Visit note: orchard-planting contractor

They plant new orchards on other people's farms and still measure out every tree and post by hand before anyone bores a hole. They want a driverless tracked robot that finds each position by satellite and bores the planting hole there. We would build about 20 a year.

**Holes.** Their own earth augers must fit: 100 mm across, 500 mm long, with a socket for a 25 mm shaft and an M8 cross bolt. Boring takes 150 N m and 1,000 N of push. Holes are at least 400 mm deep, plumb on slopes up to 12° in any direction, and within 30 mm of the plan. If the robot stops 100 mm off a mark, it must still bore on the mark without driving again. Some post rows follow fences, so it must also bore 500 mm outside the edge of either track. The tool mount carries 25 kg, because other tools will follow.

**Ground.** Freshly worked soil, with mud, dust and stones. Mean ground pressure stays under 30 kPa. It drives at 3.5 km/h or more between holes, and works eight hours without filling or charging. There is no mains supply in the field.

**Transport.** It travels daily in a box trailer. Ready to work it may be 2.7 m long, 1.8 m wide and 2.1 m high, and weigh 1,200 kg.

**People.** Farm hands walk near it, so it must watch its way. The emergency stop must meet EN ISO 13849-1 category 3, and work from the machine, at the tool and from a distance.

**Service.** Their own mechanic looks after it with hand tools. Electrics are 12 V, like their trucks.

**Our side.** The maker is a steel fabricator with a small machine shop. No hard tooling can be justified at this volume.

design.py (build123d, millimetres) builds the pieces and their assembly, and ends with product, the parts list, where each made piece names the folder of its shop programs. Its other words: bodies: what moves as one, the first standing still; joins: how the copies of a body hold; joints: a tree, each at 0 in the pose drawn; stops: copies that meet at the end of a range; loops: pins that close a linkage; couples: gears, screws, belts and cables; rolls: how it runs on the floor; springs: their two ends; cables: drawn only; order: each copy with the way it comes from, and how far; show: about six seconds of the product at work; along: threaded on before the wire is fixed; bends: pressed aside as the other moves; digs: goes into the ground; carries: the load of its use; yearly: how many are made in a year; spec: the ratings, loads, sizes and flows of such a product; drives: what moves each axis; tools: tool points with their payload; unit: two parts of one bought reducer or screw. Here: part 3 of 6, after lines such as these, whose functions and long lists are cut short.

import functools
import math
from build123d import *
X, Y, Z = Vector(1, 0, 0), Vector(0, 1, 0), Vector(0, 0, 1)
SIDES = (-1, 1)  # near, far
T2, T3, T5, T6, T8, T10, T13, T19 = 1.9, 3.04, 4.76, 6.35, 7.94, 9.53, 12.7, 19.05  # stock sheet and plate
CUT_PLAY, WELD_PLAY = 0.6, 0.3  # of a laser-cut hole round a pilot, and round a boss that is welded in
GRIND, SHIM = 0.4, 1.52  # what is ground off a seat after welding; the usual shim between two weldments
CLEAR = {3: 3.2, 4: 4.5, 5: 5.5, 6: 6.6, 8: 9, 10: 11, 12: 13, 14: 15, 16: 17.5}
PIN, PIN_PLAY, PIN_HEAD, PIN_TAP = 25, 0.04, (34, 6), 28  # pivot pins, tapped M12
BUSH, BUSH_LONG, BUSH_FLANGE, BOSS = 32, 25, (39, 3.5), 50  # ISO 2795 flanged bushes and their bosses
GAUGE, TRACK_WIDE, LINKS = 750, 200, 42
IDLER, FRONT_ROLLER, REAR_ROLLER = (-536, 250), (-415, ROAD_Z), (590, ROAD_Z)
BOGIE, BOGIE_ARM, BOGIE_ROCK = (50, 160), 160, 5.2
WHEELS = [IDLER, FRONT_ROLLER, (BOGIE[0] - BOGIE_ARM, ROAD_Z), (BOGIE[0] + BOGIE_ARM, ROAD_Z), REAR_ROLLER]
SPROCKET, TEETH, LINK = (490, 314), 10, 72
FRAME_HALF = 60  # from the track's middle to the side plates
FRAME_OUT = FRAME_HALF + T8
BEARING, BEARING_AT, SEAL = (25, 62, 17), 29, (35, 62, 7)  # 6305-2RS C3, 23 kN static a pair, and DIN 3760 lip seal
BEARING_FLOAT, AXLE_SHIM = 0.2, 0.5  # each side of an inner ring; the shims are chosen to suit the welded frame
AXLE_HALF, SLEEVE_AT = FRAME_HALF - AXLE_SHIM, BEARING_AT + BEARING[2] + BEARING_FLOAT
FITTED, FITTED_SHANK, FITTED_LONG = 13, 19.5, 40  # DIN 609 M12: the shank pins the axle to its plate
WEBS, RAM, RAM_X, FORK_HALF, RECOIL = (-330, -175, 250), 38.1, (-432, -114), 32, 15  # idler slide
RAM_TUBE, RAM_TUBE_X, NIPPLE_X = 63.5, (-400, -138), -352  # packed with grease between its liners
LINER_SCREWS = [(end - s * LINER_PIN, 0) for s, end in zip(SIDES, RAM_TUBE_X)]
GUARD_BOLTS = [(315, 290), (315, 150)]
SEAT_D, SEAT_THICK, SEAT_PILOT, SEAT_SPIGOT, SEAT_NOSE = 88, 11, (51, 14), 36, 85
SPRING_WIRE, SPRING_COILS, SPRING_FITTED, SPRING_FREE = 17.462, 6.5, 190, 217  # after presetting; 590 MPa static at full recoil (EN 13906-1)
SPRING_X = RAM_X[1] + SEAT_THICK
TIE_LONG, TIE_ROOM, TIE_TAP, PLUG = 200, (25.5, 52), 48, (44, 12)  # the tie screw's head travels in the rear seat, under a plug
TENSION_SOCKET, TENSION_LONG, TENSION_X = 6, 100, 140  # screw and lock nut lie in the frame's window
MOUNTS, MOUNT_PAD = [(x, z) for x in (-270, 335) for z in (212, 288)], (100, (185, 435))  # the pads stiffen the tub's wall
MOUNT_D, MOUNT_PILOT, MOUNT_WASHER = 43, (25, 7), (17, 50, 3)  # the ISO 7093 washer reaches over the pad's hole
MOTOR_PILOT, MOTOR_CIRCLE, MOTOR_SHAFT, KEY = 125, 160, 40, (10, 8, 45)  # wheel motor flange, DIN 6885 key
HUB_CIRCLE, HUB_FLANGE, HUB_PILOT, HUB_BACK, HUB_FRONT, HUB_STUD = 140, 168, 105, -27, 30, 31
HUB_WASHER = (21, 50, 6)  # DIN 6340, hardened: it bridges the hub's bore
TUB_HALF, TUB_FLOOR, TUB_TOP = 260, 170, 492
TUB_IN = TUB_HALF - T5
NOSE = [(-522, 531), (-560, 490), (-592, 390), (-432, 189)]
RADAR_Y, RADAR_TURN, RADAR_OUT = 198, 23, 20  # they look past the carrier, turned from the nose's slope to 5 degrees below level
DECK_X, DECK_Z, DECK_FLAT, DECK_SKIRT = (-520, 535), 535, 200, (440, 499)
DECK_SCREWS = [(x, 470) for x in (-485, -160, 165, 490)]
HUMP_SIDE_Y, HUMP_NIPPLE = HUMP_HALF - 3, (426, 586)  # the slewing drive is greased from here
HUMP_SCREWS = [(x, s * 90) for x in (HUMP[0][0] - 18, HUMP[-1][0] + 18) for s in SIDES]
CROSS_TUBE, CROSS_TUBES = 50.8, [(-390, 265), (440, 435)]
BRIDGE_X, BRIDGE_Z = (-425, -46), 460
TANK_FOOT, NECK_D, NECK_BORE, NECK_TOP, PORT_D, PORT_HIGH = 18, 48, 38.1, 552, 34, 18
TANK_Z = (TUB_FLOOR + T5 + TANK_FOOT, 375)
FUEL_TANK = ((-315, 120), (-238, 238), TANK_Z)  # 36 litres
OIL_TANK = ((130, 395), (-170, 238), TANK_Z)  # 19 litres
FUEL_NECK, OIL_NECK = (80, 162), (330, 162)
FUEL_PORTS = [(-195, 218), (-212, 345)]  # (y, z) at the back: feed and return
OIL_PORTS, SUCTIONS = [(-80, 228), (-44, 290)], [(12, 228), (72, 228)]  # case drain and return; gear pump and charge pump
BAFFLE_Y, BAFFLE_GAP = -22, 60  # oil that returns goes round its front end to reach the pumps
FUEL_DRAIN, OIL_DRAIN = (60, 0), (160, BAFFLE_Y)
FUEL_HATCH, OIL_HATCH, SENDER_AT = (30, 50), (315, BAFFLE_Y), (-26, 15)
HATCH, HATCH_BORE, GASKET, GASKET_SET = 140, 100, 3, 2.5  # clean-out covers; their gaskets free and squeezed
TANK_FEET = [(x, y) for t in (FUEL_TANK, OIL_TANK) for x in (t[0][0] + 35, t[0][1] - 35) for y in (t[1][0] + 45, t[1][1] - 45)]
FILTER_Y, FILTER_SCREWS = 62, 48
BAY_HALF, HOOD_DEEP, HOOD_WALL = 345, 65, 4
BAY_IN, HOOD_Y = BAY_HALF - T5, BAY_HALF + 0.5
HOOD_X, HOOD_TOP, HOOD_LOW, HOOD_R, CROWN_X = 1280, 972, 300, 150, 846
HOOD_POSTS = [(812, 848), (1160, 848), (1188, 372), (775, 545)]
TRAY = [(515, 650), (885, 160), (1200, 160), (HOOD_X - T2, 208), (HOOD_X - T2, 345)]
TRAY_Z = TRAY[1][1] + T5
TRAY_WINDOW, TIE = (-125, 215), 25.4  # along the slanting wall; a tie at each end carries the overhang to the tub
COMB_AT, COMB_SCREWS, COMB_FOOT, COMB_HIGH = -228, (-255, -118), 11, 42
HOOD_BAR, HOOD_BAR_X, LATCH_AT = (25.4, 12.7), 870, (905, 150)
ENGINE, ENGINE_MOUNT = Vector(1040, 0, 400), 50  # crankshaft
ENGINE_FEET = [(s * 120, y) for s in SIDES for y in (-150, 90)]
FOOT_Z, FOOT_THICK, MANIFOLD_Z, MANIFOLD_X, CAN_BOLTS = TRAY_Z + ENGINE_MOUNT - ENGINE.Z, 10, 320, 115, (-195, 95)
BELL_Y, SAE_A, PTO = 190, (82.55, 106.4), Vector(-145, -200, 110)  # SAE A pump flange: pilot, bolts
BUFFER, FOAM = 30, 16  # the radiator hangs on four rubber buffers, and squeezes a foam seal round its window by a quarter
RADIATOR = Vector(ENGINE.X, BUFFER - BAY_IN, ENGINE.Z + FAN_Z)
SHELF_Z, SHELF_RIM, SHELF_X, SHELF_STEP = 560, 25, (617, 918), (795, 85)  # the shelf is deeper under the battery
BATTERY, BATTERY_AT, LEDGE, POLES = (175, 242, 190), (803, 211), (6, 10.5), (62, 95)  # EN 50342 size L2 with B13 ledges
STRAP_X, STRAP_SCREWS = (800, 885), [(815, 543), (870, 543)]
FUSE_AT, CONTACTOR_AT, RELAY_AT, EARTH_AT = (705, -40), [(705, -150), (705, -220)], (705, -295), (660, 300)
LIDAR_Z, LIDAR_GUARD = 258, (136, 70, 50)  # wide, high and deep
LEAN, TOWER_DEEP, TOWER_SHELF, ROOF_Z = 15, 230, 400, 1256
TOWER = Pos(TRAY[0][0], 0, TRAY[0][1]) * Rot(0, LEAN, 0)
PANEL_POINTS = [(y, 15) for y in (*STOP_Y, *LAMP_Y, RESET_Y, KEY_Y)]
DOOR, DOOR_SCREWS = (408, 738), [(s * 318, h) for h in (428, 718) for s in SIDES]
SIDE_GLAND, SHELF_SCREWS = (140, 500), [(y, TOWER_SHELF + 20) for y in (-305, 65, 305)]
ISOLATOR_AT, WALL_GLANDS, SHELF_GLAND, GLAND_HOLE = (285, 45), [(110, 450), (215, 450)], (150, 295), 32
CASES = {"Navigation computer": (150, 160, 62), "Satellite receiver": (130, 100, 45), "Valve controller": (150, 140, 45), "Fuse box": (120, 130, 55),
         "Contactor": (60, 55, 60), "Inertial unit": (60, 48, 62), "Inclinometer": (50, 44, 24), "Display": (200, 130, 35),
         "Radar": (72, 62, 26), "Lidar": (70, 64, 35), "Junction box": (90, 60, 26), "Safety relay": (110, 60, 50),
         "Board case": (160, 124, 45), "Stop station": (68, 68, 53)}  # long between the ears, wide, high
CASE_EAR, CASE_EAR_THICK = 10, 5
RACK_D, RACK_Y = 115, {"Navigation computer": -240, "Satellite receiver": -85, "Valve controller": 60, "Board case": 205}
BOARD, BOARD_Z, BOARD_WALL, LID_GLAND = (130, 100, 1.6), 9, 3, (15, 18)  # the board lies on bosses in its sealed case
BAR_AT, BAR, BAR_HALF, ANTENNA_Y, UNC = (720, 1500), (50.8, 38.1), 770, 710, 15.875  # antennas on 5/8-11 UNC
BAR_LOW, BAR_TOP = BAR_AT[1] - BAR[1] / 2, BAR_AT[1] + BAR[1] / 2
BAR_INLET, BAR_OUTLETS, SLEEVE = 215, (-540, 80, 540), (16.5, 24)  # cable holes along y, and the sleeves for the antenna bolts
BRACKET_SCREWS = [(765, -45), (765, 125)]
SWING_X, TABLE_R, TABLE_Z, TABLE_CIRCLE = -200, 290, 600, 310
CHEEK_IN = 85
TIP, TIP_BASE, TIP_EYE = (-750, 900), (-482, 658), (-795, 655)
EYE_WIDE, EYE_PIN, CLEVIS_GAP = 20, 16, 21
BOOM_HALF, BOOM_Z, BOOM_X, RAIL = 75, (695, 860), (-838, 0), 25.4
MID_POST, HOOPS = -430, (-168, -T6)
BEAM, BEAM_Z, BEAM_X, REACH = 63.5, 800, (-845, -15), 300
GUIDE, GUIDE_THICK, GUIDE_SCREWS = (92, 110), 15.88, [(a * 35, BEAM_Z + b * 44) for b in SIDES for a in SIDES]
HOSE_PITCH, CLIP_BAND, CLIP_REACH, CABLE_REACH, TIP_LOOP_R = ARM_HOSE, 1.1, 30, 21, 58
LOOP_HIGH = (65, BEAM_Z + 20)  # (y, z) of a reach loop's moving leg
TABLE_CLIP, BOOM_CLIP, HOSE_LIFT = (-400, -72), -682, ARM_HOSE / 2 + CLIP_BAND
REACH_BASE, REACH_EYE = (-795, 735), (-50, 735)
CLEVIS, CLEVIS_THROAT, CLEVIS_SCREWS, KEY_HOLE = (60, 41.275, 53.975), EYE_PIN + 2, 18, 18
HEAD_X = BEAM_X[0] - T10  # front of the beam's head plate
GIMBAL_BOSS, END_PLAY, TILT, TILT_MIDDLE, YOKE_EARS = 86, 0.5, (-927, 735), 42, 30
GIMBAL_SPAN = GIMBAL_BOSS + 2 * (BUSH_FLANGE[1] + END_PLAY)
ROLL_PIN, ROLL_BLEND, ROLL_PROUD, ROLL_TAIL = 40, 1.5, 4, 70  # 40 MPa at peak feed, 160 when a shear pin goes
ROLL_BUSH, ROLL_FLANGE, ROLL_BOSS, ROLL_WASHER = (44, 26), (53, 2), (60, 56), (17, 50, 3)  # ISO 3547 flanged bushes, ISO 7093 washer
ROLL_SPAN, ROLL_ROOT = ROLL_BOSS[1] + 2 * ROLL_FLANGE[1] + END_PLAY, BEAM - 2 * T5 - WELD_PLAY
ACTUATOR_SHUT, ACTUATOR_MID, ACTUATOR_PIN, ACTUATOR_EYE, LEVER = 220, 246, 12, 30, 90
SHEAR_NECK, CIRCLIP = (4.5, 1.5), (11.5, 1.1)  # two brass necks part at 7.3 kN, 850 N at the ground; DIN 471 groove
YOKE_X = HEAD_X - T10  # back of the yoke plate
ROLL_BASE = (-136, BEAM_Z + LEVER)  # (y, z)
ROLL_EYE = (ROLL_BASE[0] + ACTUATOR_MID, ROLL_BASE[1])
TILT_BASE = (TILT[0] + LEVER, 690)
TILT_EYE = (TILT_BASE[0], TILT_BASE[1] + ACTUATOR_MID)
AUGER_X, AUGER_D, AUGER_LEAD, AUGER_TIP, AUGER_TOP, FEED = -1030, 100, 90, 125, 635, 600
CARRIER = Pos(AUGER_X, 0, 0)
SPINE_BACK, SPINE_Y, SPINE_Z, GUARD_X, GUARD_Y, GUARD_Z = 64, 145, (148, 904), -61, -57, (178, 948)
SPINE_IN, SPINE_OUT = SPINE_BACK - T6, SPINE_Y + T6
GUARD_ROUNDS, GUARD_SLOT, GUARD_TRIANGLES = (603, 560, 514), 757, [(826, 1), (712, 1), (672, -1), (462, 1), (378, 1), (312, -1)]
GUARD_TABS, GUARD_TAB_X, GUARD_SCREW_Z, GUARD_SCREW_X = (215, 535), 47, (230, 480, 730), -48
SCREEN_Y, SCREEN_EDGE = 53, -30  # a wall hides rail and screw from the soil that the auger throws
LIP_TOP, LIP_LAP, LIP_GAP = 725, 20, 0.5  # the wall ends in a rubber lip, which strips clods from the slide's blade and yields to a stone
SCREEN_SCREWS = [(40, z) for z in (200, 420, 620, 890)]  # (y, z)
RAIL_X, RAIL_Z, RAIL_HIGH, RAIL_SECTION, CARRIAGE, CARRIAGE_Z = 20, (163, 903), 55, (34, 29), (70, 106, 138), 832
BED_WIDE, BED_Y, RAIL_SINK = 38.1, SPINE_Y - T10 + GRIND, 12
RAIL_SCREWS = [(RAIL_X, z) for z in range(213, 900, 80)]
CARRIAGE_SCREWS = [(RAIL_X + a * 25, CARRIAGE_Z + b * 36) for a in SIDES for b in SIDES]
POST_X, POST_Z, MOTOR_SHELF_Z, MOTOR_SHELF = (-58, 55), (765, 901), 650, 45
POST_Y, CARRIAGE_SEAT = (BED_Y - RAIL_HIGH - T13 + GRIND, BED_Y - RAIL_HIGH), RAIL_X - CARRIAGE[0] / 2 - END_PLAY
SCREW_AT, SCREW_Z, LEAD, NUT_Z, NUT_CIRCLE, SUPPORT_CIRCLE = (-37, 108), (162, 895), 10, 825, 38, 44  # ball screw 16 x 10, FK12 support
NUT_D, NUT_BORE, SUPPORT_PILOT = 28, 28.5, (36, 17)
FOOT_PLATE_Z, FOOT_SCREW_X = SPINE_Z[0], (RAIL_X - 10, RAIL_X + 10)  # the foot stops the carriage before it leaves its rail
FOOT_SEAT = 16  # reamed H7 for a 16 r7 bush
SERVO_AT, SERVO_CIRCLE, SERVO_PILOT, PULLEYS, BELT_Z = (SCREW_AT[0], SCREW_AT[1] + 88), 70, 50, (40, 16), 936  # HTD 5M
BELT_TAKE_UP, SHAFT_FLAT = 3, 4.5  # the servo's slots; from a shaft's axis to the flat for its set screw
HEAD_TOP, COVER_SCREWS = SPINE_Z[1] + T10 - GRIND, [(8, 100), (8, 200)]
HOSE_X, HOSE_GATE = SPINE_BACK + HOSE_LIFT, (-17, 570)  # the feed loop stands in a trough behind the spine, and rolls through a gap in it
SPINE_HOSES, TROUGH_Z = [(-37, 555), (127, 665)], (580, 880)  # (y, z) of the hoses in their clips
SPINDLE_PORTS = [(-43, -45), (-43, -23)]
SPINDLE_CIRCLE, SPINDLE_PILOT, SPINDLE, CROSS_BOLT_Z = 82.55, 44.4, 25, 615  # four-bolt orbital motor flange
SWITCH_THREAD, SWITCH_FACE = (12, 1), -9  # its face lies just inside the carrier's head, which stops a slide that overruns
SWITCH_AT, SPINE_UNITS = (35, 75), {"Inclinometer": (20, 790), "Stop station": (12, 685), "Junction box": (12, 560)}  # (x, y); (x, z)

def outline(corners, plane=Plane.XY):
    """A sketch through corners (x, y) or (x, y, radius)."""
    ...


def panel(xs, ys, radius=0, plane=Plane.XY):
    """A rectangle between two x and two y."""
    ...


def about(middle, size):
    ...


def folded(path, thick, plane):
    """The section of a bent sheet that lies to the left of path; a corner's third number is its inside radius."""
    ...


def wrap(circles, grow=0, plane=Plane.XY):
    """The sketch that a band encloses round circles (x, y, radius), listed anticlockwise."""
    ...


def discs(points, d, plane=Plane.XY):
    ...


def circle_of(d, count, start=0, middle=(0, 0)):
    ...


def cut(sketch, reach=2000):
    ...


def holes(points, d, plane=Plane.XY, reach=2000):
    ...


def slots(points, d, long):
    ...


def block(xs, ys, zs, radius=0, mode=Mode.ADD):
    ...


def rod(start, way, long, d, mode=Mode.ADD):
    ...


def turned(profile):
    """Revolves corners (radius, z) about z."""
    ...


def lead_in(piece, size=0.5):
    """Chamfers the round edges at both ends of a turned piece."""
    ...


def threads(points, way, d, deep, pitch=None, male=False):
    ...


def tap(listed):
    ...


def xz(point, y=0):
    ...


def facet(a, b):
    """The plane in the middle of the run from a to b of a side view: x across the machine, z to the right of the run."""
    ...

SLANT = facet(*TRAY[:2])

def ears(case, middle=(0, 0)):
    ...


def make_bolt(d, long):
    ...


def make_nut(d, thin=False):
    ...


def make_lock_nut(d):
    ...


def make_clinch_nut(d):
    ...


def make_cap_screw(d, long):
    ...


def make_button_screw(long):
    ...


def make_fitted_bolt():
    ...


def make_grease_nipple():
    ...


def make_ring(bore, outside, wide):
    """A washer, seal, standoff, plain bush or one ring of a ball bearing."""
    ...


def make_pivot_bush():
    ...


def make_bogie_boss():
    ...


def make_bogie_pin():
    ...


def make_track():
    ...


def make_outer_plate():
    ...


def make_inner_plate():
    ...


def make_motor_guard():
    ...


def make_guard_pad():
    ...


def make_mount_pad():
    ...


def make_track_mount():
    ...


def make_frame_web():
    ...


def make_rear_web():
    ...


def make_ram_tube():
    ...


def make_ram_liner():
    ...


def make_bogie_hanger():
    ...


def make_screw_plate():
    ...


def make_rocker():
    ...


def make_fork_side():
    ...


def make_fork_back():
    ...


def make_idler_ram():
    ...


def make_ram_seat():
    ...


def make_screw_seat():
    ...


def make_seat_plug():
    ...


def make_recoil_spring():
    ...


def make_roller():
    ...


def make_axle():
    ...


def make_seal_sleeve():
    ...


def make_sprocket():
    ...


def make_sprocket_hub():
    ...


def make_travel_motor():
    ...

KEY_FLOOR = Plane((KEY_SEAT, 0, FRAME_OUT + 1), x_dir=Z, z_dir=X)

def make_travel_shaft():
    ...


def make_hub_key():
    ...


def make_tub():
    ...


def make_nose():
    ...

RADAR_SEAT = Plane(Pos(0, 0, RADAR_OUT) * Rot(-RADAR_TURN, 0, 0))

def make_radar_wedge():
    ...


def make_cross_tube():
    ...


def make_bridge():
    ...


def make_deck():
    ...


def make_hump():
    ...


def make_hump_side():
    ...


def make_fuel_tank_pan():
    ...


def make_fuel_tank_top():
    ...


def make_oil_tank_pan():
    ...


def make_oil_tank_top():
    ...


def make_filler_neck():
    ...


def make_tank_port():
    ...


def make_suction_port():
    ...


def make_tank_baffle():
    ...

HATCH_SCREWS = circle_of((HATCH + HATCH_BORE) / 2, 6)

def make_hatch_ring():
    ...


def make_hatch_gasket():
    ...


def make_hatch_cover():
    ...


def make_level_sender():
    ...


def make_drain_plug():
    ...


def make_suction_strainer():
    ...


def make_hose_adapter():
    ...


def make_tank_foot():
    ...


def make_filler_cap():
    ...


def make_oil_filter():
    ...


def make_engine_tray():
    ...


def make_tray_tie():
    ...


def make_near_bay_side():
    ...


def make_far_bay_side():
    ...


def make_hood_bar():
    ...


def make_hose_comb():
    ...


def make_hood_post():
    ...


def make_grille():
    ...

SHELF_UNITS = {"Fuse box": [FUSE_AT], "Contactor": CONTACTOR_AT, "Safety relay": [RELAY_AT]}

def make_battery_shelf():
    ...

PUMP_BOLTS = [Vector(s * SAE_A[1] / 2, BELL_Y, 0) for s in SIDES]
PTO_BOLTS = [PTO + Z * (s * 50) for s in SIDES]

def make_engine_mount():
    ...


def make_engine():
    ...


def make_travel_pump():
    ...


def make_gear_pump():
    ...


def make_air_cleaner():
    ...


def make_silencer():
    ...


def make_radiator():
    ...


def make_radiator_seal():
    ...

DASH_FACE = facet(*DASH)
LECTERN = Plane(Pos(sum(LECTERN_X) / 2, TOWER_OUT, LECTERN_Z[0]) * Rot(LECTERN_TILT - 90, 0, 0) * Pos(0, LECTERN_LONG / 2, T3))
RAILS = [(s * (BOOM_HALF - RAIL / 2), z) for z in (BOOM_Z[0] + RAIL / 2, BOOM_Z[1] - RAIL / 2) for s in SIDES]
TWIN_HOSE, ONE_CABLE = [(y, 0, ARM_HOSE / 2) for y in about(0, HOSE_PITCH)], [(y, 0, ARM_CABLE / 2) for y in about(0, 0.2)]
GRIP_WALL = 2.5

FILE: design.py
def make_rod_clevis():
    top = BEAM_Z - BEAM / 2 - REACH_EYE[1]
    with BuildPart() as clevis:
        block(about(0, CLEVIS[0]), about(0, CLEVIS[1]), (top - CLEVIS[2], top))
        cut(panel(about(0, CLEVIS_GAP), (-CLEVIS[2], CLEVIS_THROAT), 0, Plane.YZ))
        holes([(0, 0)], EYE_PIN, Plane.XZ)
        holes([(s * CLEVIS_SCREWS, 0) for s in SIDES], 10)
    return clevis.part


# Levelling gimbal

ROLL_X, TILT_Y = HEAD_X - T10 / 2, SPINE_OUT + T10 / 2  # the planes of the two actuators


def make_beam_head():
    y, (loop_y, loop_z) = ROLL_BASE[0], LOOP_HIGH
    with BuildPart() as head:
        extrude(outline([(42, -42, 8), (83, 5, 8), (83, 40, 8), (-60, 45), (y - 28, 58, 10), (y - 28, 2, 10), (-90, -36, 30), (-42, -42, 8)], Plane.YZ), T10)
        for s, held in zip(SIDES, (TWIN_HOSE, ONE_CABLE)):
            cut(wrap(held, GRIP_WALL, Plane.YZ.shift_origin((0, s * loop_y, loop_z - BEAM_Z))))
        holes([(0, 0)], ROLL_ROOT + WELD_PLAY, Plane.YZ)
    return head.part


def make_roll_tab():
    with BuildPart() as tab:
        extrude(outline([(-20, -80, 4), (20, -80, 4), (13, 14, 12), (-13, 14, 12)], Plane.YZ), T10 / 2, both=True)
        holes([(0, 0)], ACTUATOR_PIN, Plane.YZ)
    return tab.part


def make_yoke_plate():
    y, ear, lug, far = ROLL_EYE[0], TILT[1] - BEAM_Z - 36, TILT_BASE[1] - BEAM_Z, TILT_Y + 10
    with BuildPart() as yoke:
        extrude(outline([(-40, -30, 20), (0, ear, 8), (90, ear - 10, 30), (far - 30, lug - 36, 10), (far, lug - 36, 6), (far, lug + 14, 4), (y + 18, lug + 14, 6),
                         (y + 18, 60, 8), (y - 22, 60, 8), (y - 24, -12, 12), (42, -12, 10), (40, 40, 30), (-40, 40, 30)], Plane.YZ), -T13)
        holes([(0, 0)], ROLL_BOSS[0] + WELD_PLAY, Plane.YZ)
    return yoke.part


def make_yoke_ear():
    back = YOKE_X - T13 - TILT[0]
    with BuildPart() as ear:
        extrude(outline([(back, -33), (back, 33), (-33, 33, 32), (-33, -33, 32)], Plane.XZ), T8 / 2, both=True)
        holes([(0, 0)], BOSS + WELD_PLAY, Plane.XZ)
    return ear.part


def make_yoke_lug():
    root = YOKE_X - TILT_BASE[0]
    with BuildPart() as lug:
        extrude(outline([(root, -34), (14, -14, 13), (14, 14, 13), (root, 14)], Plane.XZ), T10 / 2, both=True)
        holes([(0, 0)], ACTUATOR_PIN, Plane.XZ)
    return lug.part


def actuator_fork(way):
    """Straddles a lug, so that its pin is in double shear."""
    extrude(outline([(way * 30, -14), (way * 30, 14), (-way * 14, 14, 13), (-way * 14, -14, 13)], Plane.XZ), (ACTUATOR_EYE - END_PLAY) / 2, both=True)
    cut(panel((-22, 22), about(0, T10 + END_PLAY)))
    holes([(0, 0)], ACTUATOR_PIN + 0.05, Plane.XZ)


def make_actuator_case():
    with BuildPart() as case:
        actuator_fork(1)
        extrude(wrap([(0, 0, 26), (0, 46, 26)], 0, Plane.YZ.offset(22)), 42)  # gearbox
        rod((64, 0, 0), X, ACTUATOR_SHUT - 96, 38)
        rod((64, 0, 46), X, 92, 46)  # motor
        rod((64, 0, 0), X, ACTUATOR_SHUT, 25.1, Mode.SUBTRACT)
    return case.part


def make_actuator_rod():
    with BuildPart() as plunger:
        actuator_fork(-1)
        rod((-30, 0, 0), -X, ACTUATOR_SHUT - 95, 25)
    return plunger.part


SHEAR_GROOVES = [*[(*SHEAR_NECK, z - SHEAR_NECK[1] / 2) for z in about(ACTUATOR_EYE / 2, T10 + END_PLAY / 2)], (*CIRCLIP, ACTUATOR_EYE)]  # floor, width, from z


def shear_pin_blank():
    with BuildPart() as pin:
        rod((0, 0, 0), Z, ACTUATOR_EYE + 4, ACTUATOR_PIN - PIN_PLAY)
        rod((0, 0, 0), -Z, 4, 18)
        lead_in(pin)
    return pin.part


def make_shear_pin():
    with BuildPart() as pin:
        add(shear_pin_blank())
        for floor, wide, z in SHEAR_GROOVES:
            revolve(panel((floor / 2, ACTUATOR_PIN), (z, z + wide), 0, Plane.XZ), Axis.Z, mode=Mode.SUBTRACT)
    return pin.part


# Carrier, feed and auger

SPINE_CLIPS = [(y - s * CLIP_REACH, z) for s, (y, z) in zip(SIDES, SPINE_HOSES)]
FOOT_SCREWS = [(x, FOOT_PLATE_Z + T13 / 2) for x in FOOT_SCREW_X]


def make_spine():
    with BuildPart() as spine:
        extrude(folded([(SPINE_BACK, GUARD_Y), (SPINE_BACK, SPINE_OUT), (GUARD_X + 3, SPINE_OUT)], T6, Plane.XY.offset(SPINE_Z[0])), SPINE_Z[1] - SPINE_Z[0])
        holes([p[::-1] for case, at in SPINE_UNITS.items() for p in ears(case, at[::-1])], 4, Plane.XZ)
        holes([(GUARD_SCREW_X, z) for z in GUARD_SCREW_Z], 6, Plane.XZ)
        holes(FOOT_SCREWS, CLEAR[5], Plane.XZ)
        holes(SCREEN_SCREWS, 6, Plane.YZ)
        holes(SPINE_CLIPS, 4, Plane.YZ)
        cut(panel((2 * GUARD_Y, HOSE_GATE[0]), (HOSE_GATE[1], GUARD_Z[1]), 10, Plane.YZ))
    return spine.part


def make_rail_bed():
    with BuildPart() as bed:
        block(about(RAIL_X, BED_WIDE), (BED_Y, SPINE_Y), SPINE_Z)
        holes(RAIL_SCREWS, 8, Plane.XZ)
        holes(FOOT_SCREWS, CLEAR[5], Plane.XZ)
    return bed.part


def make_feed_screen():
    path = [(SPINE_IN, SCREEN_SCREWS[0][0] - 10), (SPINE_IN, SCREEN_Y + T2), (SCREEN_EDGE, SCREEN_Y + T2)]
    with BuildPart() as screen:
        extrude(folded(path, T2, Plane.XY.offset(SPINE_Z[0])), HEAD_TOP - SPINE_Z[0])
        holes(SCREEN_SCREWS, CLEAR[6], Plane.YZ)
    return screen.part


def make_screen_lip():
    across = (POST_X[0] + T13 + LIP_GAP, SCREEN_EDGE + LIP_LAP)
    with BuildPart() as lip:
        extrude(panel(across, (FOOT_PLATE_Z + T13, LIP_TOP), 0, Plane.XZ.offset(-SCREEN_Y - T2)), -GASKET)
    return lip.part


def make_hose_trough():
    back, (low, top) = HOSE_X + HOSE_LIFT, TROUGH_Z
    with BuildPart() as trough:
        extrude(folded([(SPINE_BACK, HOSE_GATE[0]), (back, HOSE_GATE[0]), (back, GUARD_Y), (SPINE_BACK + 1, GUARD_Y)], T2, Plane.XY.offset(low)), top - low)
    return trough.part


def make_tilt_lug():
    root = AUGER_X + SPINE_BACK - TILT[0]
    with BuildPart() as lug:
        extrude(outline([(root, -40), (26, -24, 24), (26, 24, 24), (root, 40)], Plane.XZ), T10 / 2, both=True)
        holes([(0, 0)], PIN, Plane.XZ)
    return lug.part


def make_tilt_horn():
    root, top = AUGER_X - TILT_EYE[0], SPINE_Z[1] - 4 - TILT_EYE[1]
    with BuildPart() as horn:
        extrude(outline([(root, top - 62, 6), (root + 80, top - 62, 30), (-24, -19, 20), (14, -14, 12), (14, 14, 13),
                         (root + 100, 14, 30), (root + 68, top, 6), (root, top, 6)], Plane.XZ), T10 / 2, both=True)
        holes([(0, 0)], ACTUATOR_PIN, Plane.XZ)
    return horn.part


def make_carrier_head():
    near, front, far, side = SCREEN_Y + T2, SERVO_AT[0] - 39, SERVO_AT[1] + 39, COVER_SCREWS[0][0] + 10
    with BuildPart() as head:
        extrude(outline([(front, near, 6), (SPINE_BACK, near), (SPINE_BACK, SPINE_OUT, 14), (side, SPINE_OUT, 6), (side, far, 6), (front, far, 6)]), T10 - GRIND)
        holes([SCREW_AT], SUPPORT_PILOT[0] + CUT_PLAY)
        holes(circle_of(SUPPORT_CIRCLE, 4, 45, SCREW_AT) + COVER_SCREWS, 4)
        holes([SWITCH_AT], SWITCH_THREAD[0])
        slots([SERVO_AT], SERVO_PILOT + CUT_PLAY, BELT_TAKE_UP)
        slots(circle_of(SERVO_CIRCLE, 4, 45, SERVO_AT), CLEAR[5], BELT_TAKE_UP)
    return head.part


def make_carrier_foot():
    near, notch = SCREEN_Y + T2, POST_Y[0] + 4  # the blade passes
    with BuildPart() as foot:  # its ground edge bears on the rail's bed; the slit beside that drains the feed
        extrude(outline([(SCREEN_EDGE, near), (SPINE_IN - 1, near), (SPINE_IN - 1, BED_Y), (POST_X[0], BED_Y), (POST_X[0], notch), (SCREEN_EDGE, notch, 3)]), T13)
        holes([SCREW_AT], FOOT_SEAT)
        holes([(x, T13 / 2) for x in FOOT_SCREW_X], 5, Plane.XZ.offset(-BED_Y), 14)
    return foot.part


def make_guard_tab():
    with BuildPart() as tab:
        extrude(panel((-9, SPINE_IN - GUARD_TAB_X), (-14, 14), 0, Plane.XZ), -T8)
        holes([(0, 0)], 6, Plane.XZ)
    return tab.part


def make_auger_guard():
    face = Plane.XZ.offset(-GUARD_Y)
    path = [(SPINE_BACK, GUARD_Y), (GUARD_X, GUARD_Y), (GUARD_X, SPINE_OUT), (GUARD_SCREW_X + 9, SPINE_OUT)]
    with BuildPart() as guard:
        extrude(folded(path, T2, Plane.XY.offset(GUARD_Z[0])), GUARD_Z[1] - GUARD_Z[0])
        fillet(guard.edges().filter_by(Axis.Y).group_by(Axis.X)[-1], 22)
        cut(panel((SCREEN_Y, 2 * SPINE_OUT), (SPINE_Z[1] - 1, 2 * GUARD_Z[1]), 0, Plane.YZ))  # the head passes
        holes([(0, z) for z in GUARD_ROUNDS], 30, face, 5)
        cut(panel((-34, 38), about(GUARD_SLOT, 22), 8, face), 5)
        for z, way in GUARD_TRIANGLES:
            cut(outline([(-28, z - way * 16, 5), (32, z - way * 16, 5), (2, z + way * 34, 5)], face), 5)
        holes([(GUARD_TAB_X, z) for z in GUARD_TABS], CLEAR[6], face, 5)
        holes([(GUARD_SCREW_X, z) for z in GUARD_SCREW_Z], CLEAR[6], Plane.XZ.offset(-SPINE_OUT), 5)
    return guard.part


def rail_section(play=0):
    wide, high = RAIL_SECTION
    half = [(wide / 2, 0), (wide / 2, 12), (12.5, 16), (12.5, 20), (wide / 2, 24), (wide / 2, high + play)]
    return [(RAIL_X + s * (x + play), BED_Y - h) for s in SIDES for x, h in half[::s]]


def make_feed_rail():
    with BuildPart() as rail:
        extrude(outline(rail_section(), Plane.XY.offset(RAIL_Z[0])), RAIL_Z[1] - RAIL_Z[0])
        holes(RAIL_SCREWS, CLEAR[8], Plane.XZ)
        holes(RAIL_SCREWS, 14, Plane.XZ.offset(RAIL_SECTION[1] - BED_Y), RAIL_SINK)
    return rail.part


CARRIAGE_TAPS = threads([xz(p, POST_Y[1]) for p in CARRIAGE_SCREWS], Y, 8, 12)


def make_feed_carriage():
    wide, body, long = CARRIAGE
    with BuildPart() as carriage:
        block(about(RAIL_X, wide), (POST_Y[1], BED_Y - 7.5), about(CARRIAGE_Z, body))
        block(about(RAIL_X, wide - 2), (POST_Y[1] + 1, BED_Y - 7.5), about(CARRIAGE_Z, long))
        cut(outline(rail_section(0.1)))
        tap(CARRIAGE_TAPS)
    return carriage.part


def make_slide_post():
    with BuildPart() as post:
        block(POST_X, (POST_Y[0], POST_Y[0] + T13), POST_Z)
        block((CARRIAGE_SEAT, POST_X[1]), (POST_Y[1], BED_Y), POST_Z, mode=Mode.SUBTRACT)
        holes(CARRIAGE_SCREWS, CLEAR[8], Plane.XZ)
    return post.part


def make_slide_blade():
    (low, top), post = POST_Z, POST_Y[0]
    with BuildPart() as blade:  # it reaches round the screen to the auger
        extrude(outline([(-MOTOR_SHELF, MOTOR_SHELF_Z - 6, 4), (SCREEN_Y - 4, MOTOR_SHELF_Z - 6, 4), (SCREEN_Y - 4, LIP_TOP - 5), (post, low), (post, top - 25),
                         (MOTOR_SHELF, top - 25, 10), (-MOTOR_SHELF, MOTOR_SHELF_Z + 35, 10)], Plane.YZ.offset(POST_X[0])), T13)
    return blade.part


def make_motor_shelf():
    blade = POST_X[0] + T13
    with BuildPart() as shelf:
        extrude(outline([(blade, -MOTOR_SHELF), (MOTOR_SHELF, -MOTOR_SHELF, 14), (MOTOR_SHELF, MOTOR_SHELF, 14), (blade, MOTOR_SHELF)]), T13)
        holes([(0, 0)], SPINDLE_PILOT + CUT_PLAY)
        holes(circle_of(SPINDLE_CIRCLE, 4, 45), CLEAR[10])
    return shelf.part


def make_nut_plate():
    with BuildPart() as plate:
        block(about(SCREW_AT[0], 41), (POST_Y[0] + T13, SCREW_AT[1] + 25), (0, T13 - GRIND))
        holes([SCREW_AT], NUT_BORE)
        holes(circle_of(NUT_CIRCLE, 4, 45, SCREW_AT), 5)
    return plate.part


def make_ball_screw():
    low, top = SCREW_Z
    with BuildPart() as screw:
        turned([(0, low - 13), (4.98, low - 13), (4.98, low), (8, low), (8, top), (6, top),
                (6, BELT_Z - 1), (5, BELT_Z - 1), (5, BELT_Z + 19), (0, BELT_Z + 19)])
        block((SHAFT_FLAT, 6), (-5, 5), (BELT_Z + 10, BELT_Z + 19), mode=Mode.SUBTRACT)
    return screw.part


def make_ball_nut():
    with BuildPart() as nut:
        turned([(8.1, -10), (24, -10), (24, 0), (NUT_D / 2, 0), (NUT_D / 2, 47), (8.1, 47)])
        block((-20, 20), (-30, 30), (-10, 47), mode=Mode.INTERSECT)
        holes(circle_of(NUT_CIRCLE, 4, 45), CLEAR[5])
    return nut.part


def make_support_housing():
    with BuildPart() as housing:
        block((-22, 22), (-22, 22), (0, 10), 5)
        rod((0, 0, 0), -Z, *SUPPORT_PILOT[::-1])
        holes([(0, 0)], 19.1)
        holes(circle_of(SUPPORT_CIRCLE, 4, 45), CLEAR[4])
    return housing.part


def make_support_sleeve():
    low, collar = SCREW_Z[1] - HEAD_TOP, -SUPPORT_PILOT[1]
    with BuildPart() as sleeve:  # inner rings and lock nut
        turned([(6, low), (11, low), (11, collar), (9.5, collar), (9.5, 10), (11, 10), (11, 19), (6, 19)])
    return sleeve.part


SERVO_TAPS = threads([(*p, 0) for p in circle_of(SERVO_CIRCLE, 4, 45)], -Z, 5, 12)


def make_feed_motor():
    with BuildPart() as motor:
        block((-30, 30), (-30, 30), (-105, 0), 4)
        block((-28, 28), (-28, 28), (-145, -105), 10)  # brake, encoder and driver
        rod((0, 0, 0), Z, 3, SERVO_PILOT)
        holes([(0, 0)], 10.1, reach=40)
        tap(SERVO_TAPS)
    return motor.part


def make_feed_rotor():
    with BuildPart() as rotor:
        Cylinder(5, 80)
        block((SHAFT_FLAT, 6), (-5, 5), (20, 40), mode=Mode.SUBTRACT)
    return rotor.part


PULLEY_R = [teeth * 5 / math.tau - 0.57 for teeth in PULLEYS]
PULLEY_TAPS = threads([(11, 0, 15)], -X, 4, 6.5)


def pulley(radius, flanges=()):
    with BuildPart() as wheel:  # pulleys and belt are drawn without their teeth
        turned([(5, -1), (radius, -1), (radius, 10), (11, 10), (11, 20), (5, 20)])
        for z in flanges:
            turned([(5, z), (radius + 4, z), (radius + 4, z + 1), (5, z + 1)])
        tap(PULLEY_TAPS)
    return wheel.part


def make_screw_pulley():
    return pulley(PULLEY_R[0])


def make_motor_pulley():
    return pulley(PULLEY_R[1], (-2, 10))


def make_feed_belt():
    wheels = [(*SCREW_AT, PULLEY_R[0]), (*SERVO_AT, PULLEY_R[1])]
    with BuildPart() as belt:
        extrude(wrap(wheels, 1.7), 9)
        cut(wrap(wheels))
    return belt.part


def make_belt_cover():
    room = [(*SCREW_AT, 35), (*SERVO_AT, 35)]
    with BuildPart() as cover:
        block(about(SCREW_AT[0], 75), (room[0][1] - 38, room[1][1] + 36), (0, 48), 14)
        fillet(cover.edges().group_by(Axis.Z)[-1], 5)
        offset(amount=-2.5, openings=cover.faces().sort_by(Axis.Z)[0])
        for x, y in COVER_SCREWS:
            block((x - 9, x + 6), about(y, 16), (0, 4), 2)
        holes(COVER_SCREWS, CLEAR[4])
    return cover.part


SPINDLE_TAPS = threads([(*p, 0) for p in circle_of(SPINDLE_CIRCLE, 4, 45)], Z, 10, 16)


def make_auger_motor():
    with BuildPart() as motor:
        block((-41, 41), (-41, 41), (0, 70), 10)
        turned([(0, -3), (SPINDLE_PILOT / 2, -3), (SPINDLE_PILOT / 2, 70), (45, 70), (45, 150, 6), (0, 150)])
        block((-54, -15), (-55, -12), (125, 150), 5)
        extrude(discs(SPINDLE_PORTS, 19, Plane.XY.offset(150)), 20)  # G3/8 end ports
        holes([(0, 0)], SPINDLE + 0.1, reach=60)
        tap(SPINDLE_TAPS)
    return motor.part


def make_auger_shaft():
    with BuildPart() as shaft:
        rod((0, 0, AUGER_TOP - 36), Z, MOTOR_SHELF_Z + T13 + 96 - AUGER_TOP, SPINDLE)
        holes([(0, CROSS_BOLT_Z)], 8.2, Plane.XZ)
    return shaft.part


def make_auger():
    low = AUGER_TIP + 25
    with BuildPart() as auger:
        with BuildSketch(Plane.XY.offset(low), mode=Mode.PRIVATE) as flight:
            add(outline([(10, -2), (AUGER_D / 2 - 0.4, -6), (AUGER_D / 2 - 0.4, 6), (10, 2)]))
        turned([(0, AUGER_TIP), (14, low - 2), (14, AUGER_TOP - 50), (0, AUGER_TOP - 50)])
        half_turn = Solid.extrude_linear_with_rotation(flight.sketch.face(), (0, 0, low), (0, 0, AUGER_LEAD / 2), 180)
        add([Pos(0, 0, k * AUGER_LEAD / 2) * Rot(0, 0, 180 * k + 90) * half_turn for k in range(9)])
        block((-19, 19), (-19, 19), (AUGER_TOP - 50, AUGER_TOP), 10)
        holes([(0, 0)], SPINDLE + 0.1, Plane.XY.offset(AUGER_TOP), 36)
        holes([(0, CROSS_BOLT_Z)], 8.2, Plane.XZ)
    return auger.part


def make_top_switch():
    with BuildPart() as switch:
        turned([(0, SWITCH_FACE), (6, SWITCH_FACE), (6, 22), (4.5, 22), (4.5, 28), (0, 28)])
    return switch.part


# Where the copies stand

def facing(point, way):
    """The place at point whose z axis runs along way."""
    return Location(Plane(Vector(point), x_dir=Y if abs(way.X) > 0.9 else X, z_dir=way))


def on(plane, points, lift=0):
    return [plane.location * Pos(x, y, lift) for x, y in points]


def level(z, points, way=Z):
    return [facing((x, y, z), way) for x, y in points]


def both_sides(points, half, way=1):
    """Places at points (x, z) on the near and the far side, facing outward, or inward if way is -1."""
    return [facing(xz(p, s * half), Y * (s * way)) for s in SIDES for p in points]


def on_tracks(points, out=0, way=1):
    return both_sides(points, GAUGE / 2 + out, way)


def each_end(points, out, way=1):
    """Places at both ends of an axle of each track unit."""
    return [facing(xz(p, s * GAUGE / 2 + e * out), Y * (e * way)) for s in SIDES for p in points for e in SIDES]


def per_track(point=(0, 0), out=0):
    return [Pos(xz(point, s * (GAUGE / 2 + out))) for s in SIDES]


def on_ram(x, way=1):
    return [facing((x, s * GAUGE / 2, IDLER[1]), X * way) for s in SIDES]


def pair(half, point=(0, 0)):
    return [Pos(xz(point, s * half)) for s in SIDES]


def under(places, grip):
    """The places of the nuts for screws that clamp this thickness."""
    return [at * Pos(0, 0, -grip) * FLIP for at in places]


def strut(base, eye, pin):
    """The places of the fixed and the moving part of a cylinder between two pins."""
    return [Location(Plane(end, x_dir=eye - base, z_dir=(eye - base).cross(pin))) for end in (base, eye)]


SEAT_X = SPRING_X + SPRING_FITTED + SEAT_THICK
RAM_TUBES = [at * Rot(turn, 0, 0) for at, turn in zip(per_track((0, IDLER[1])), (0, 180))]
LINER_PLACES = [tube * at for tube in per_track((0, IDLER[1])) for s in SIDES for at in level(s * RAM_TUBE / 2, LINER_SCREWS, Z * s)]
FILTER_PLACES = [Pos(CROSS_TUBES[1][0], s * FILTER_Y, CROSS_TUBES[1][1] + CROSS_TUBE / 2) for s in SIDES]
PORT_PLACES = on(Plane.YZ.offset(FUEL_TANK[0][1]), FUEL_PORTS) + on(Plane.YZ.offset(OIL_TANK[0][1]), OIL_PORTS)
SUCTION_PLACES, DRAIN_PLACES = on(Plane.YZ.offset(OIL_TANK[0][1]), SUCTIONS), level(TANK_Z[0], [FUEL_DRAIN, OIL_DRAIN], -Z)
HATCH_PLACES, HATCH_TOP = [Pos(*FUEL_HATCH, TANK_Z[1]) * Rot(0, 0, 180), Pos(*OIL_HATCH, TANK_Z[1])], T8 + GASKET_SET + T6
SENDER_PLACES = [at * Pos(*SENDER_AT, HATCH_TOP) for at in HATCH_PLACES]
TIE_PLACES = on(SLANT, [(0, edge + s * (TIE / 2 + 6)) for s, edge in zip(SIDES, TRAY_WINDOW)], -T5 - TIE / 2)
MOUNT_POINTS = [(ENGINE.X + x, y) for x, y in ENGINE_FEET]
DASH_PLANE, WALL_INSIDE = Plane(TOWER * DASH_FACE.location), Plane(TOWER * Plane.YZ.offset(T3).location)
DOOR_PLANE = Plane(TOWER * Plane.YZ.offset(TOWER_DEEP + T2).location)
FLIP = Rot(180, 0, 0)

HUMP_PLACES, EARTH_PLACE, LATCH = level(DECK_Z + T2, HUMP_SCREWS), Pos(*EARTH_AT, SHELF_Z), Pos(*LATCH_AT, HOOD_TOP)
STRAP_PLACES = [facing(xz(p, BAY_HALF + T3), Y) for p in STRAP_SCREWS]
HOOK_PLACES = Pos(*BATTERY_AT, SHELF_Z) * [*[Rot(0, 0, turn) * Pos(BATTERY[0] / 2, s * 70) for turn in (0, 180) for s in SIDES],
                                           Rot(0, 0, -90) * Pos(BATTERY[1] / 2, -40)]
DOOR_PLACES, BRACKET_PLACES = on(DOOR_PLANE, DOOR_SCREWS), level(ROOF_Z + T5, BRACKET_SCREWS)
RACK_PLACES = under(on(WALL_INSIDE, SHELF_SCREWS), T3)
DISPLAY_PLACES = on(LECTERN, ears("Display"), CASE_EAR_THICK)
NIPPLE_PLACES = both_sides([HUMP_NIPPLE], HUMP_SIDE_Y + T2 / 2)
CLINCH_PLACES = (under(RACK_PLACES, 2 * T3) + under(STRAP_PLACES, T3 + T5) + under([EARTH_PLACE], T5) + under(HUMP_PLACES + DOOR_PLACES, T2 + T3)
                 + under(BRACKET_PLACES, T5 + T3) + under(NIPPLE_PLACES, T2))
CASE_PLACES = {
    **{case: [TOWER * Pos(RACK_D, y, TOWER_SHELF + T3)] for case, y in RACK_Y.items()},
    **{case: level(SHELF_Z, middles) for case, middles in SHELF_UNITS.items()},
    "Inertial unit": [Pos(BAR_AT[0], 0, BAR_TOP) * Rot(0, 0, 90)],
    "Radar": [at * RADAR_SEAT.location for at in on(facet(*NOSE[1:3]), [(s * RADAR_Y, 0) for s in SIDES])],
    "Lidar": on(Plane.YZ.offset(HOOD_X - T2), [(0, LIDAR_Z)]),
    **{case: [CARRIER * facing(xz(at, SPINE_OUT), Y) * Rot(0, 0, 90)] for case, at in SPINE_UNITS.items()},
}
BOARD_CASE = CASE_PLACES["Board case"][0]
BOARD_PLACE, BOARD_LID = BOARD_CASE * Pos(0, 0, BOARD_Z), BOARD_CASE * Pos(0, 0, CASES["Board case"][2])
ISOLATOR_PLACE = on(WALL_INSIDE, [ISOLATOR_AT], -T3)[0] * FLIP
PANEL_PLACES = on(DASH_PLANE, PANEL_POINTS) + [ISOLATOR_PLACE]
BAR_HOLES = level(BAR_TOP, [(BAR_AT[0], y) for y in BAR_OUTLETS]) + level(BAR_LOW, [(BAR_AT[0], BAR_INLET)], -Z)
SLEW = Pos(SWING_X, 0, BRIDGE_Z)
HOOD_PLACES = both_sides(HOOD_POSTS, HOOD_Y + HOOD_DEEP)
GUIDE_X = (BOOM_X[0] + T13, MID_POST - GUIDE_THICK)
GUIDE_PLACES = [facing((x, *p), way) for x, way in ((GUIDE_X[0] + GUIDE_THICK, X), (GUIDE_X[1], -X)) for p in GUIDE_SCREWS]
RAIL_CLIPS = [Pos(BOOM_CLIP, y, BOOM_Z[0] + RAIL) for y, _ in RAILS[:2]]
CLIP_PLACES = [Pos(*TABLE_CLIP, TABLE_Z), *[CARRIER * facing((SPINE_BACK, *p), X) * Rot(0, 0, -90 * s) for s, p in zip(SIDES, SPINE_CLIPS)]]
HANGING = Pos(0, 0, 2 * CLIP_BAND) * FLIP
LUG_HALF = CLEVIS_GAP / 2 + T10
EYE_PINS = [(TIP_BASE, LUG_HALF), (TIP_EYE, LUG_HALF), (REACH_BASE, LUG_HALF), (REACH_EYE, CLEVIS[1] / 2)]
TIP_STRUT, REACH_STRUT = strut(xz(TIP_BASE), xz(TIP_EYE), Y), strut(xz(REACH_BASE), xz(REACH_EYE), Y)
ROLL, GIMBAL = facing((HEAD_X - ROLL_PROUD, 0, BEAM_Z), -X), Pos(0, TILT_MIDDLE, 0)
ROLL_STRUT = strut(Vector(ROLL_X, *ROLL_BASE), Vector(ROLL_X, *ROLL_EYE), -X)
TILT_STRUT = strut(xz(TILT_BASE, TILT_Y), xz(TILT_EYE, TILT_Y), -Y)
BASE_PINS, SHEAR_PINS = ([facing(roll.position, -X), facing(tilt.position, Y)] for roll, tilt in zip(ROLL_STRUT, TILT_STRUT))
PIN_ENDS = [*on_tracks([BOGIE], FRAME_OUT), facing(xz(TIP, CHEEK_IN + T10), Y), GIMBAL * facing(xz(TILT, GIMBAL_SPAN / 2 + T10), Y)]
SUPPORT, SERVO = CARRIER * Pos(*SCREW_AT, HEAD_TOP), CARRIER * Pos(*SERVO_AT, SPINE_Z[1])
PULLEY_PLACES = [CARRIER * Pos(*SCREW_AT, BELT_Z), CARRIER * Pos(*SERVO_AT, BELT_Z + 9) * FLIP]

if __name__ == "__main__":
    track, roller, axle, sleeve, rocker, web = make_track(), make_roller(), make_axle(), make_seal_sleeve(), make_rocker(), make_frame_web()
    grille, mount, hood_post, tank_foot, liner = make_grille(), make_track_mount(), make_hood_post(), make_tank_foot(), make_ram_liner()
    assembly = Compound(children=[
        make_tub(),  # Tub-1
        make_nose(),  # Nose-1
        *[at * make_radar_wedge() for s in SIDES for at in on(facet(*NOSE[1:3]), ears("Radar", (s * RADAR_Y, 0)))],  # Radar wedge
        *[Pos(xz(p)) * make_cross_tube() for p in CROSS_TUBES],  # Cross tube
        SLEW * make_bridge(),  # Bridge-1
        make_engine_tray(),  # Engine tray-1
        *[at * make_tray_tie() for at in TIE_PLACES],  # Tray tie
        Pos(0, T5 / 2 - BAY_HALF, 0) * make_near_bay_side(),  # Near bay side-1
        Pos(0, BAY_HALF - T5 / 2, 0) * make_far_bay_side(),  # Far bay side-1
        SLANT.location * Pos(0, COMB_AT) * make_hose_comb(),  # Hose comb-1
        *[at * make_cap_screw(4, 16) for at in on(SLANT, [(y, COMB_AT) for y in COMB_SCREWS], COMB_FOOT)],  # Comb screw
        *[at * make_clinch_nut(6) for at in CLINCH_PLACES],  # Clinch nut
        Pos(0, 0, SHELF_Z) * make_battery_shelf(),  # Battery shelf-1
        Pos(HOOD_BAR_X, 0, HOOD_TOP - T2 - HOOD_BAR[1] / 2) * make_hood_bar(),  # Hood bar-1
        *[at * hood_post for at in both_sides(HOOD_POSTS, BAY_HALF)],  # Hood post
        make_deck(),  # Deck-1
        *[at * make_bolt(6, 10) for at in both_sides(DECK_SCREWS, TUB_HALF + T3)],  # Deck bolt
        make_hump(),  # Hump-1
        *[at * make_hump_side() for at in pair(HUMP_SIDE_Y)],  # Hump side
        *[at * make_button_screw(10) for at in HUMP_PLACES],  # Hump screw

        *[at * track for at in per_track()],  # Track
        *[at * make_inner_plate() for at in per_track(out=-FRAME_HALF - T8 / 2)],  # Inner plate
        *[at * make_outer_plate() for at in per_track(out=FRAME_HALF + T8 / 2)],  # Outer plate
        *[Pos(x, s * GAUGE / 2, IDLER[1]) * web for s in SIDES for x in WEBS[:2]],  # Frame web
        *[Pos(WEBS[2], s * GAUGE / 2, IDLER[1]) * make_rear_web() for s in SIDES],  # Rear web
        *[at * make_ram_tube() for at in RAM_TUBES],  # Ram tube
        *[at * liner for s, x in zip(SIDES, RAM_TUBE_X) for at in on_ram(x, s)],  # Ram liner
        *[at * make_button_screw(10) for at in LINER_PLACES],  # Liner screw
        *[at * make_grease_nipple() for at in on_tracks([(NIPPLE_X, IDLER[1])], RAM_TUBE / 2) + NIPPLE_PLACES],  # Grease nipple
        *[at * make_screw_plate() for at in per_track((TENSION_X, IDLER[1]))],  # Screw plate
        *[at * make_bogie_hanger() for at in per_track((BOGIE[0], IDLER[1]))],  # Bogie hanger
        *[at * make_bogie_boss() for at in on_tracks([BOGIE])],  # Bogie boss
        *[Pos(x, s * (TUB_HALF + T8 / 2), 0) * make_mount_pad() for s in SIDES for x, _ in MOUNTS[::2]],  # Mount pad
        *[at * mount for at in both_sides(MOUNTS, TUB_HALF + T8)],  # Track mount
        *[at * make_ring(*MOUNT_WASHER) for at in both_sides(MOUNTS, TUB_IN, -1)],  # Mount washer
        *[at * make_bolt(16, 40) for at in both_sides(MOUNTS, TUB_IN - MOUNT_WASHER[2], -1)],  # Mount bolt
        *[at * make_motor_guard() for at in per_track(out=FRAME_HALF + T8 / 2)],  # Motor guard
        *[at * make_guard_pad() for at in per_track(out=FRAME_HALF - T13 / 2)],  # Guard pad
        *[at * make_bolt(12, 20) for at in on_tracks(GUARD_BOLTS, FRAME_OUT)],  # Guard bolt
        *[at * rocker for middle in per_track(BOGIE) for at in middle * pair(FRAME_HALF + T8 / 2)],  # Rocker
        *[at * make_bogie_pin() for at in on_tracks([BOGIE], -FRAME_OUT)],  # Bogie pin
        *[at * make_pivot_bush() for at in each_end([BOGIE], FRAME_HALF - BUSH_FLANGE[1] - END_PLAY)],  # Pivot bush
        *[at * make_fork_side() for middle in per_track(IDLER) for at in middle * pair(FRAME_HALF + T8 / 2)],  # Fork side
        *[at * make_fork_back() for at in per_track((RAM_X[0], IDLER[1]))],  # Fork back
        *[at * make_idler_ram() for at in per_track((RAM_X[0], IDLER[1]))],  # Idler ram
        *[at * make_ram_seat() for at in on_ram(RAM_X[1])],  # Ram seat
        *[at * make_cap_screw(16, TIE_LONG) for at in on_ram(SEAT_X - TIE_ROOM[1])],  # Seat screw
        *[at * make_recoil_spring() for at in on_ram(SPRING_X)],  # Recoil spring
        *[at * make_screw_seat() for at in on_ram(SEAT_X, -1)],  # Screw seat
        *[at * make_seat_plug() for at in on_ram(SEAT_X + PLUG[1], -1)],  # Seat plug
        *[at * make_bolt(20, TENSION_LONG) for at in on_ram(SEAT_X + PLUG[1] - TENSION_SOCKET + TENSION_LONG)],  # Tension screw
        *[at * make_nut(20) for at in on_ram(TENSION_X + T19)],  # Tension nut
        *[at * roller for at in on_tracks(WHEELS)],  # Roller
        *[at * axle for at in on_tracks(WHEELS)],  # Axle
        *[at * make_ring(BEARING[0], 40, BEARING[2]) for at in each_end(WHEELS, BEARING_AT)],  # Bearing inner ring
        *[at * make_ring(40.1, *BEARING[1:]) for at in each_end(WHEELS, BEARING_AT)],  # Bearing outer ring
        *[at * make_ring(*SEAL) for at in each_end(WHEELS, BEARING_AT + BEARING[2] + END_PLAY)],  # Roller seal
        *[at * sleeve for at in each_end(WHEELS, SLEEVE_AT)],  # Seal sleeve
        *[at * make_ring(FITTED + 0.2, SEAL[0], AXLE_SHIM) for at in each_end(WHEELS, AXLE_HALF)],  # Axle shim
        *[at * make_fitted_bolt() for at in each_end(WHEELS, FRAME_OUT)],  # Axle bolt
        *[at * make_travel_motor() for at in on_tracks([SPROCKET], -FRAME_OUT)],  # Travel motor
        *[at * make_travel_shaft() for at in on_tracks([SPROCKET], -FRAME_OUT)],  # Travel shaft
        *[at * make_bolt(12, 25) for at in on_tracks(circle_of(MOTOR_CIRCLE, 4, 45, SPROCKET), -FRAME_HALF)],  # Motor bolt
        *[at * KEY_FLOOR.location * make_hub_key() for at in on_tracks([SPROCKET], -FRAME_OUT)],  # Hub key
        *[at * make_sprocket_hub() for at in on_tracks([SPROCKET])],  # Sprocket hub
        *[at * make_ring(*HUB_WASHER) for at in on_tracks([SPROCKET], HUB_FRONT)],  # Hub washer
        *[at * make_lock_nut(20) for at in on_tracks([SPROCKET], HUB_FRONT + HUB_WASHER[2])],  # Hub nut
        *[at * make_sprocket() for at in on_tracks([SPROCKET])],  # Sprocket
        *[at * make_bolt(14, 35) for hub in on_tracks([SPROCKET]) for at in hub * level(T19 / 2, circle_of(HUB_CIRCLE, 5))],  # Sprocket bolt

        make_fuel_tank_pan(),  # Fuel tank pan-1
        make_fuel_tank_top(),  # Fuel tank top-1
        make_oil_tank_pan(),  # Oil tank pan-1
        make_oil_tank_top(),  # Oil tank top-1
        *[at * make_filler_neck() for at in level(TANK_Z[1], [FUEL_NECK, OIL_NECK])],  # Filler neck
        *[at * make_filler_cap() for at in level(NECK_TOP, [FUEL_NECK, OIL_NECK])],  # Filler cap
        *[at * make_tank_port() for at in PORT_PLACES + DRAIN_PLACES],  # Tank port
        *[at * Pos(0, 0, PORT_HIGH) * make_drain_plug() for at in DRAIN_PLACES],  # Drain plug
        *[at * make_suction_port() for at in SUCTION_PLACES],  # Suction port
        *[at * Pos(0, 0, PORT_HIGH) * make_suction_strainer() for at in SUCTION_PLACES],  # Suction strainer
        Pos(0, BAFFLE_Y, 0) * make_tank_baffle(),  # Tank baffle-1
        *[at * make_hatch_ring() for at in HATCH_PLACES],  # Hatch ring
        *[at * Pos(0, 0, T8) * make_hatch_gasket() for at in HATCH_PLACES],  # Hatch gasket
        *[at * Pos(0, 0, T8 + GASKET_SET) * make_hatch_cover() for at in HATCH_PLACES],  # Hatch cover
        *[at * make_cap_screw(6, 16) for hatch in HATCH_PLACES for at in hatch * level(HATCH_TOP, HATCH_SCREWS)],  # Hatch screw
        *[at * make_level_sender() for at in SENDER_PLACES],  # Level sender
        *[at * Pos(0, 0, PORT_HIGH) * make_hose_adapter() for at in PORT_PLACES],  # Hose adapter
        *[at * tank_foot for at in level(TUB_FLOOR + T5, TANK_FEET)],  # Tank foot
        *[at * make_bolt(8, 20) for at in level(TUB_FLOOR, TANK_FEET, -Z)],  # Tank bolt
        *[at * make_oil_filter() for at in FILTER_PLACES],  # Oil filter
        *[at * Pos(0, s * FILTER_SCREWS, 8) * make_cap_screw(6, 16) for at in FILTER_PLACES for s in SIDES],  # Filter screw

        *[at * make_engine_mount() for at in level(TRAY_Z, MOUNT_POINTS)],  # Engine mount
        *[at * make_bolt(10, 16) for at in level(TRAY[1][1], MOUNT_POINTS, -Z)],  # Tray bolt
        Pos(ENGINE) * make_engine(),  # Engine-1
        *[at * make_bolt(10, 20) for at in level(TRAY_Z + ENGINE_MOUNT + FOOT_THICK, MOUNT_POINTS)],  # Engine bolt
        Pos(ENGINE + Y * BELL_Y) * make_travel_pump(),  # Travel pump-1
        *[facing(ENGINE + p + Y * 14, Y) * make_cap_screw(10, 30) for p in PUMP_BOLTS],  # Pump screw
        Pos(ENGINE + PTO) * make_gear_pump(),  # Gear pump-1
        *[facing(ENGINE + p + Y * 12, Y) * make_cap_screw(8, 25) for p in PTO_BOLTS],  # Gear pump screw
        Pos(ENGINE + (-MANIFOLD_X, 0, MANIFOLD_Z)) * make_air_cleaner(),  # Air cleaner-1
        Pos(ENGINE + (MANIFOLD_X, 0, MANIFOLD_Z)) * make_silencer(),  # Silencer-1
        *[Pos(ENGINE + (s * MANIFOLD_X, y, MANIFOLD_Z + 6)) * make_bolt(8, 20) for s in SIDES for y in CAN_BOLTS],  # Manifold bolt
        Pos(RADIATOR) * make_radiator(),  # Radiator-1
        Pos(RADIATOR - Y * BUFFER) * make_radiator_seal(),  # Radiator seal-1
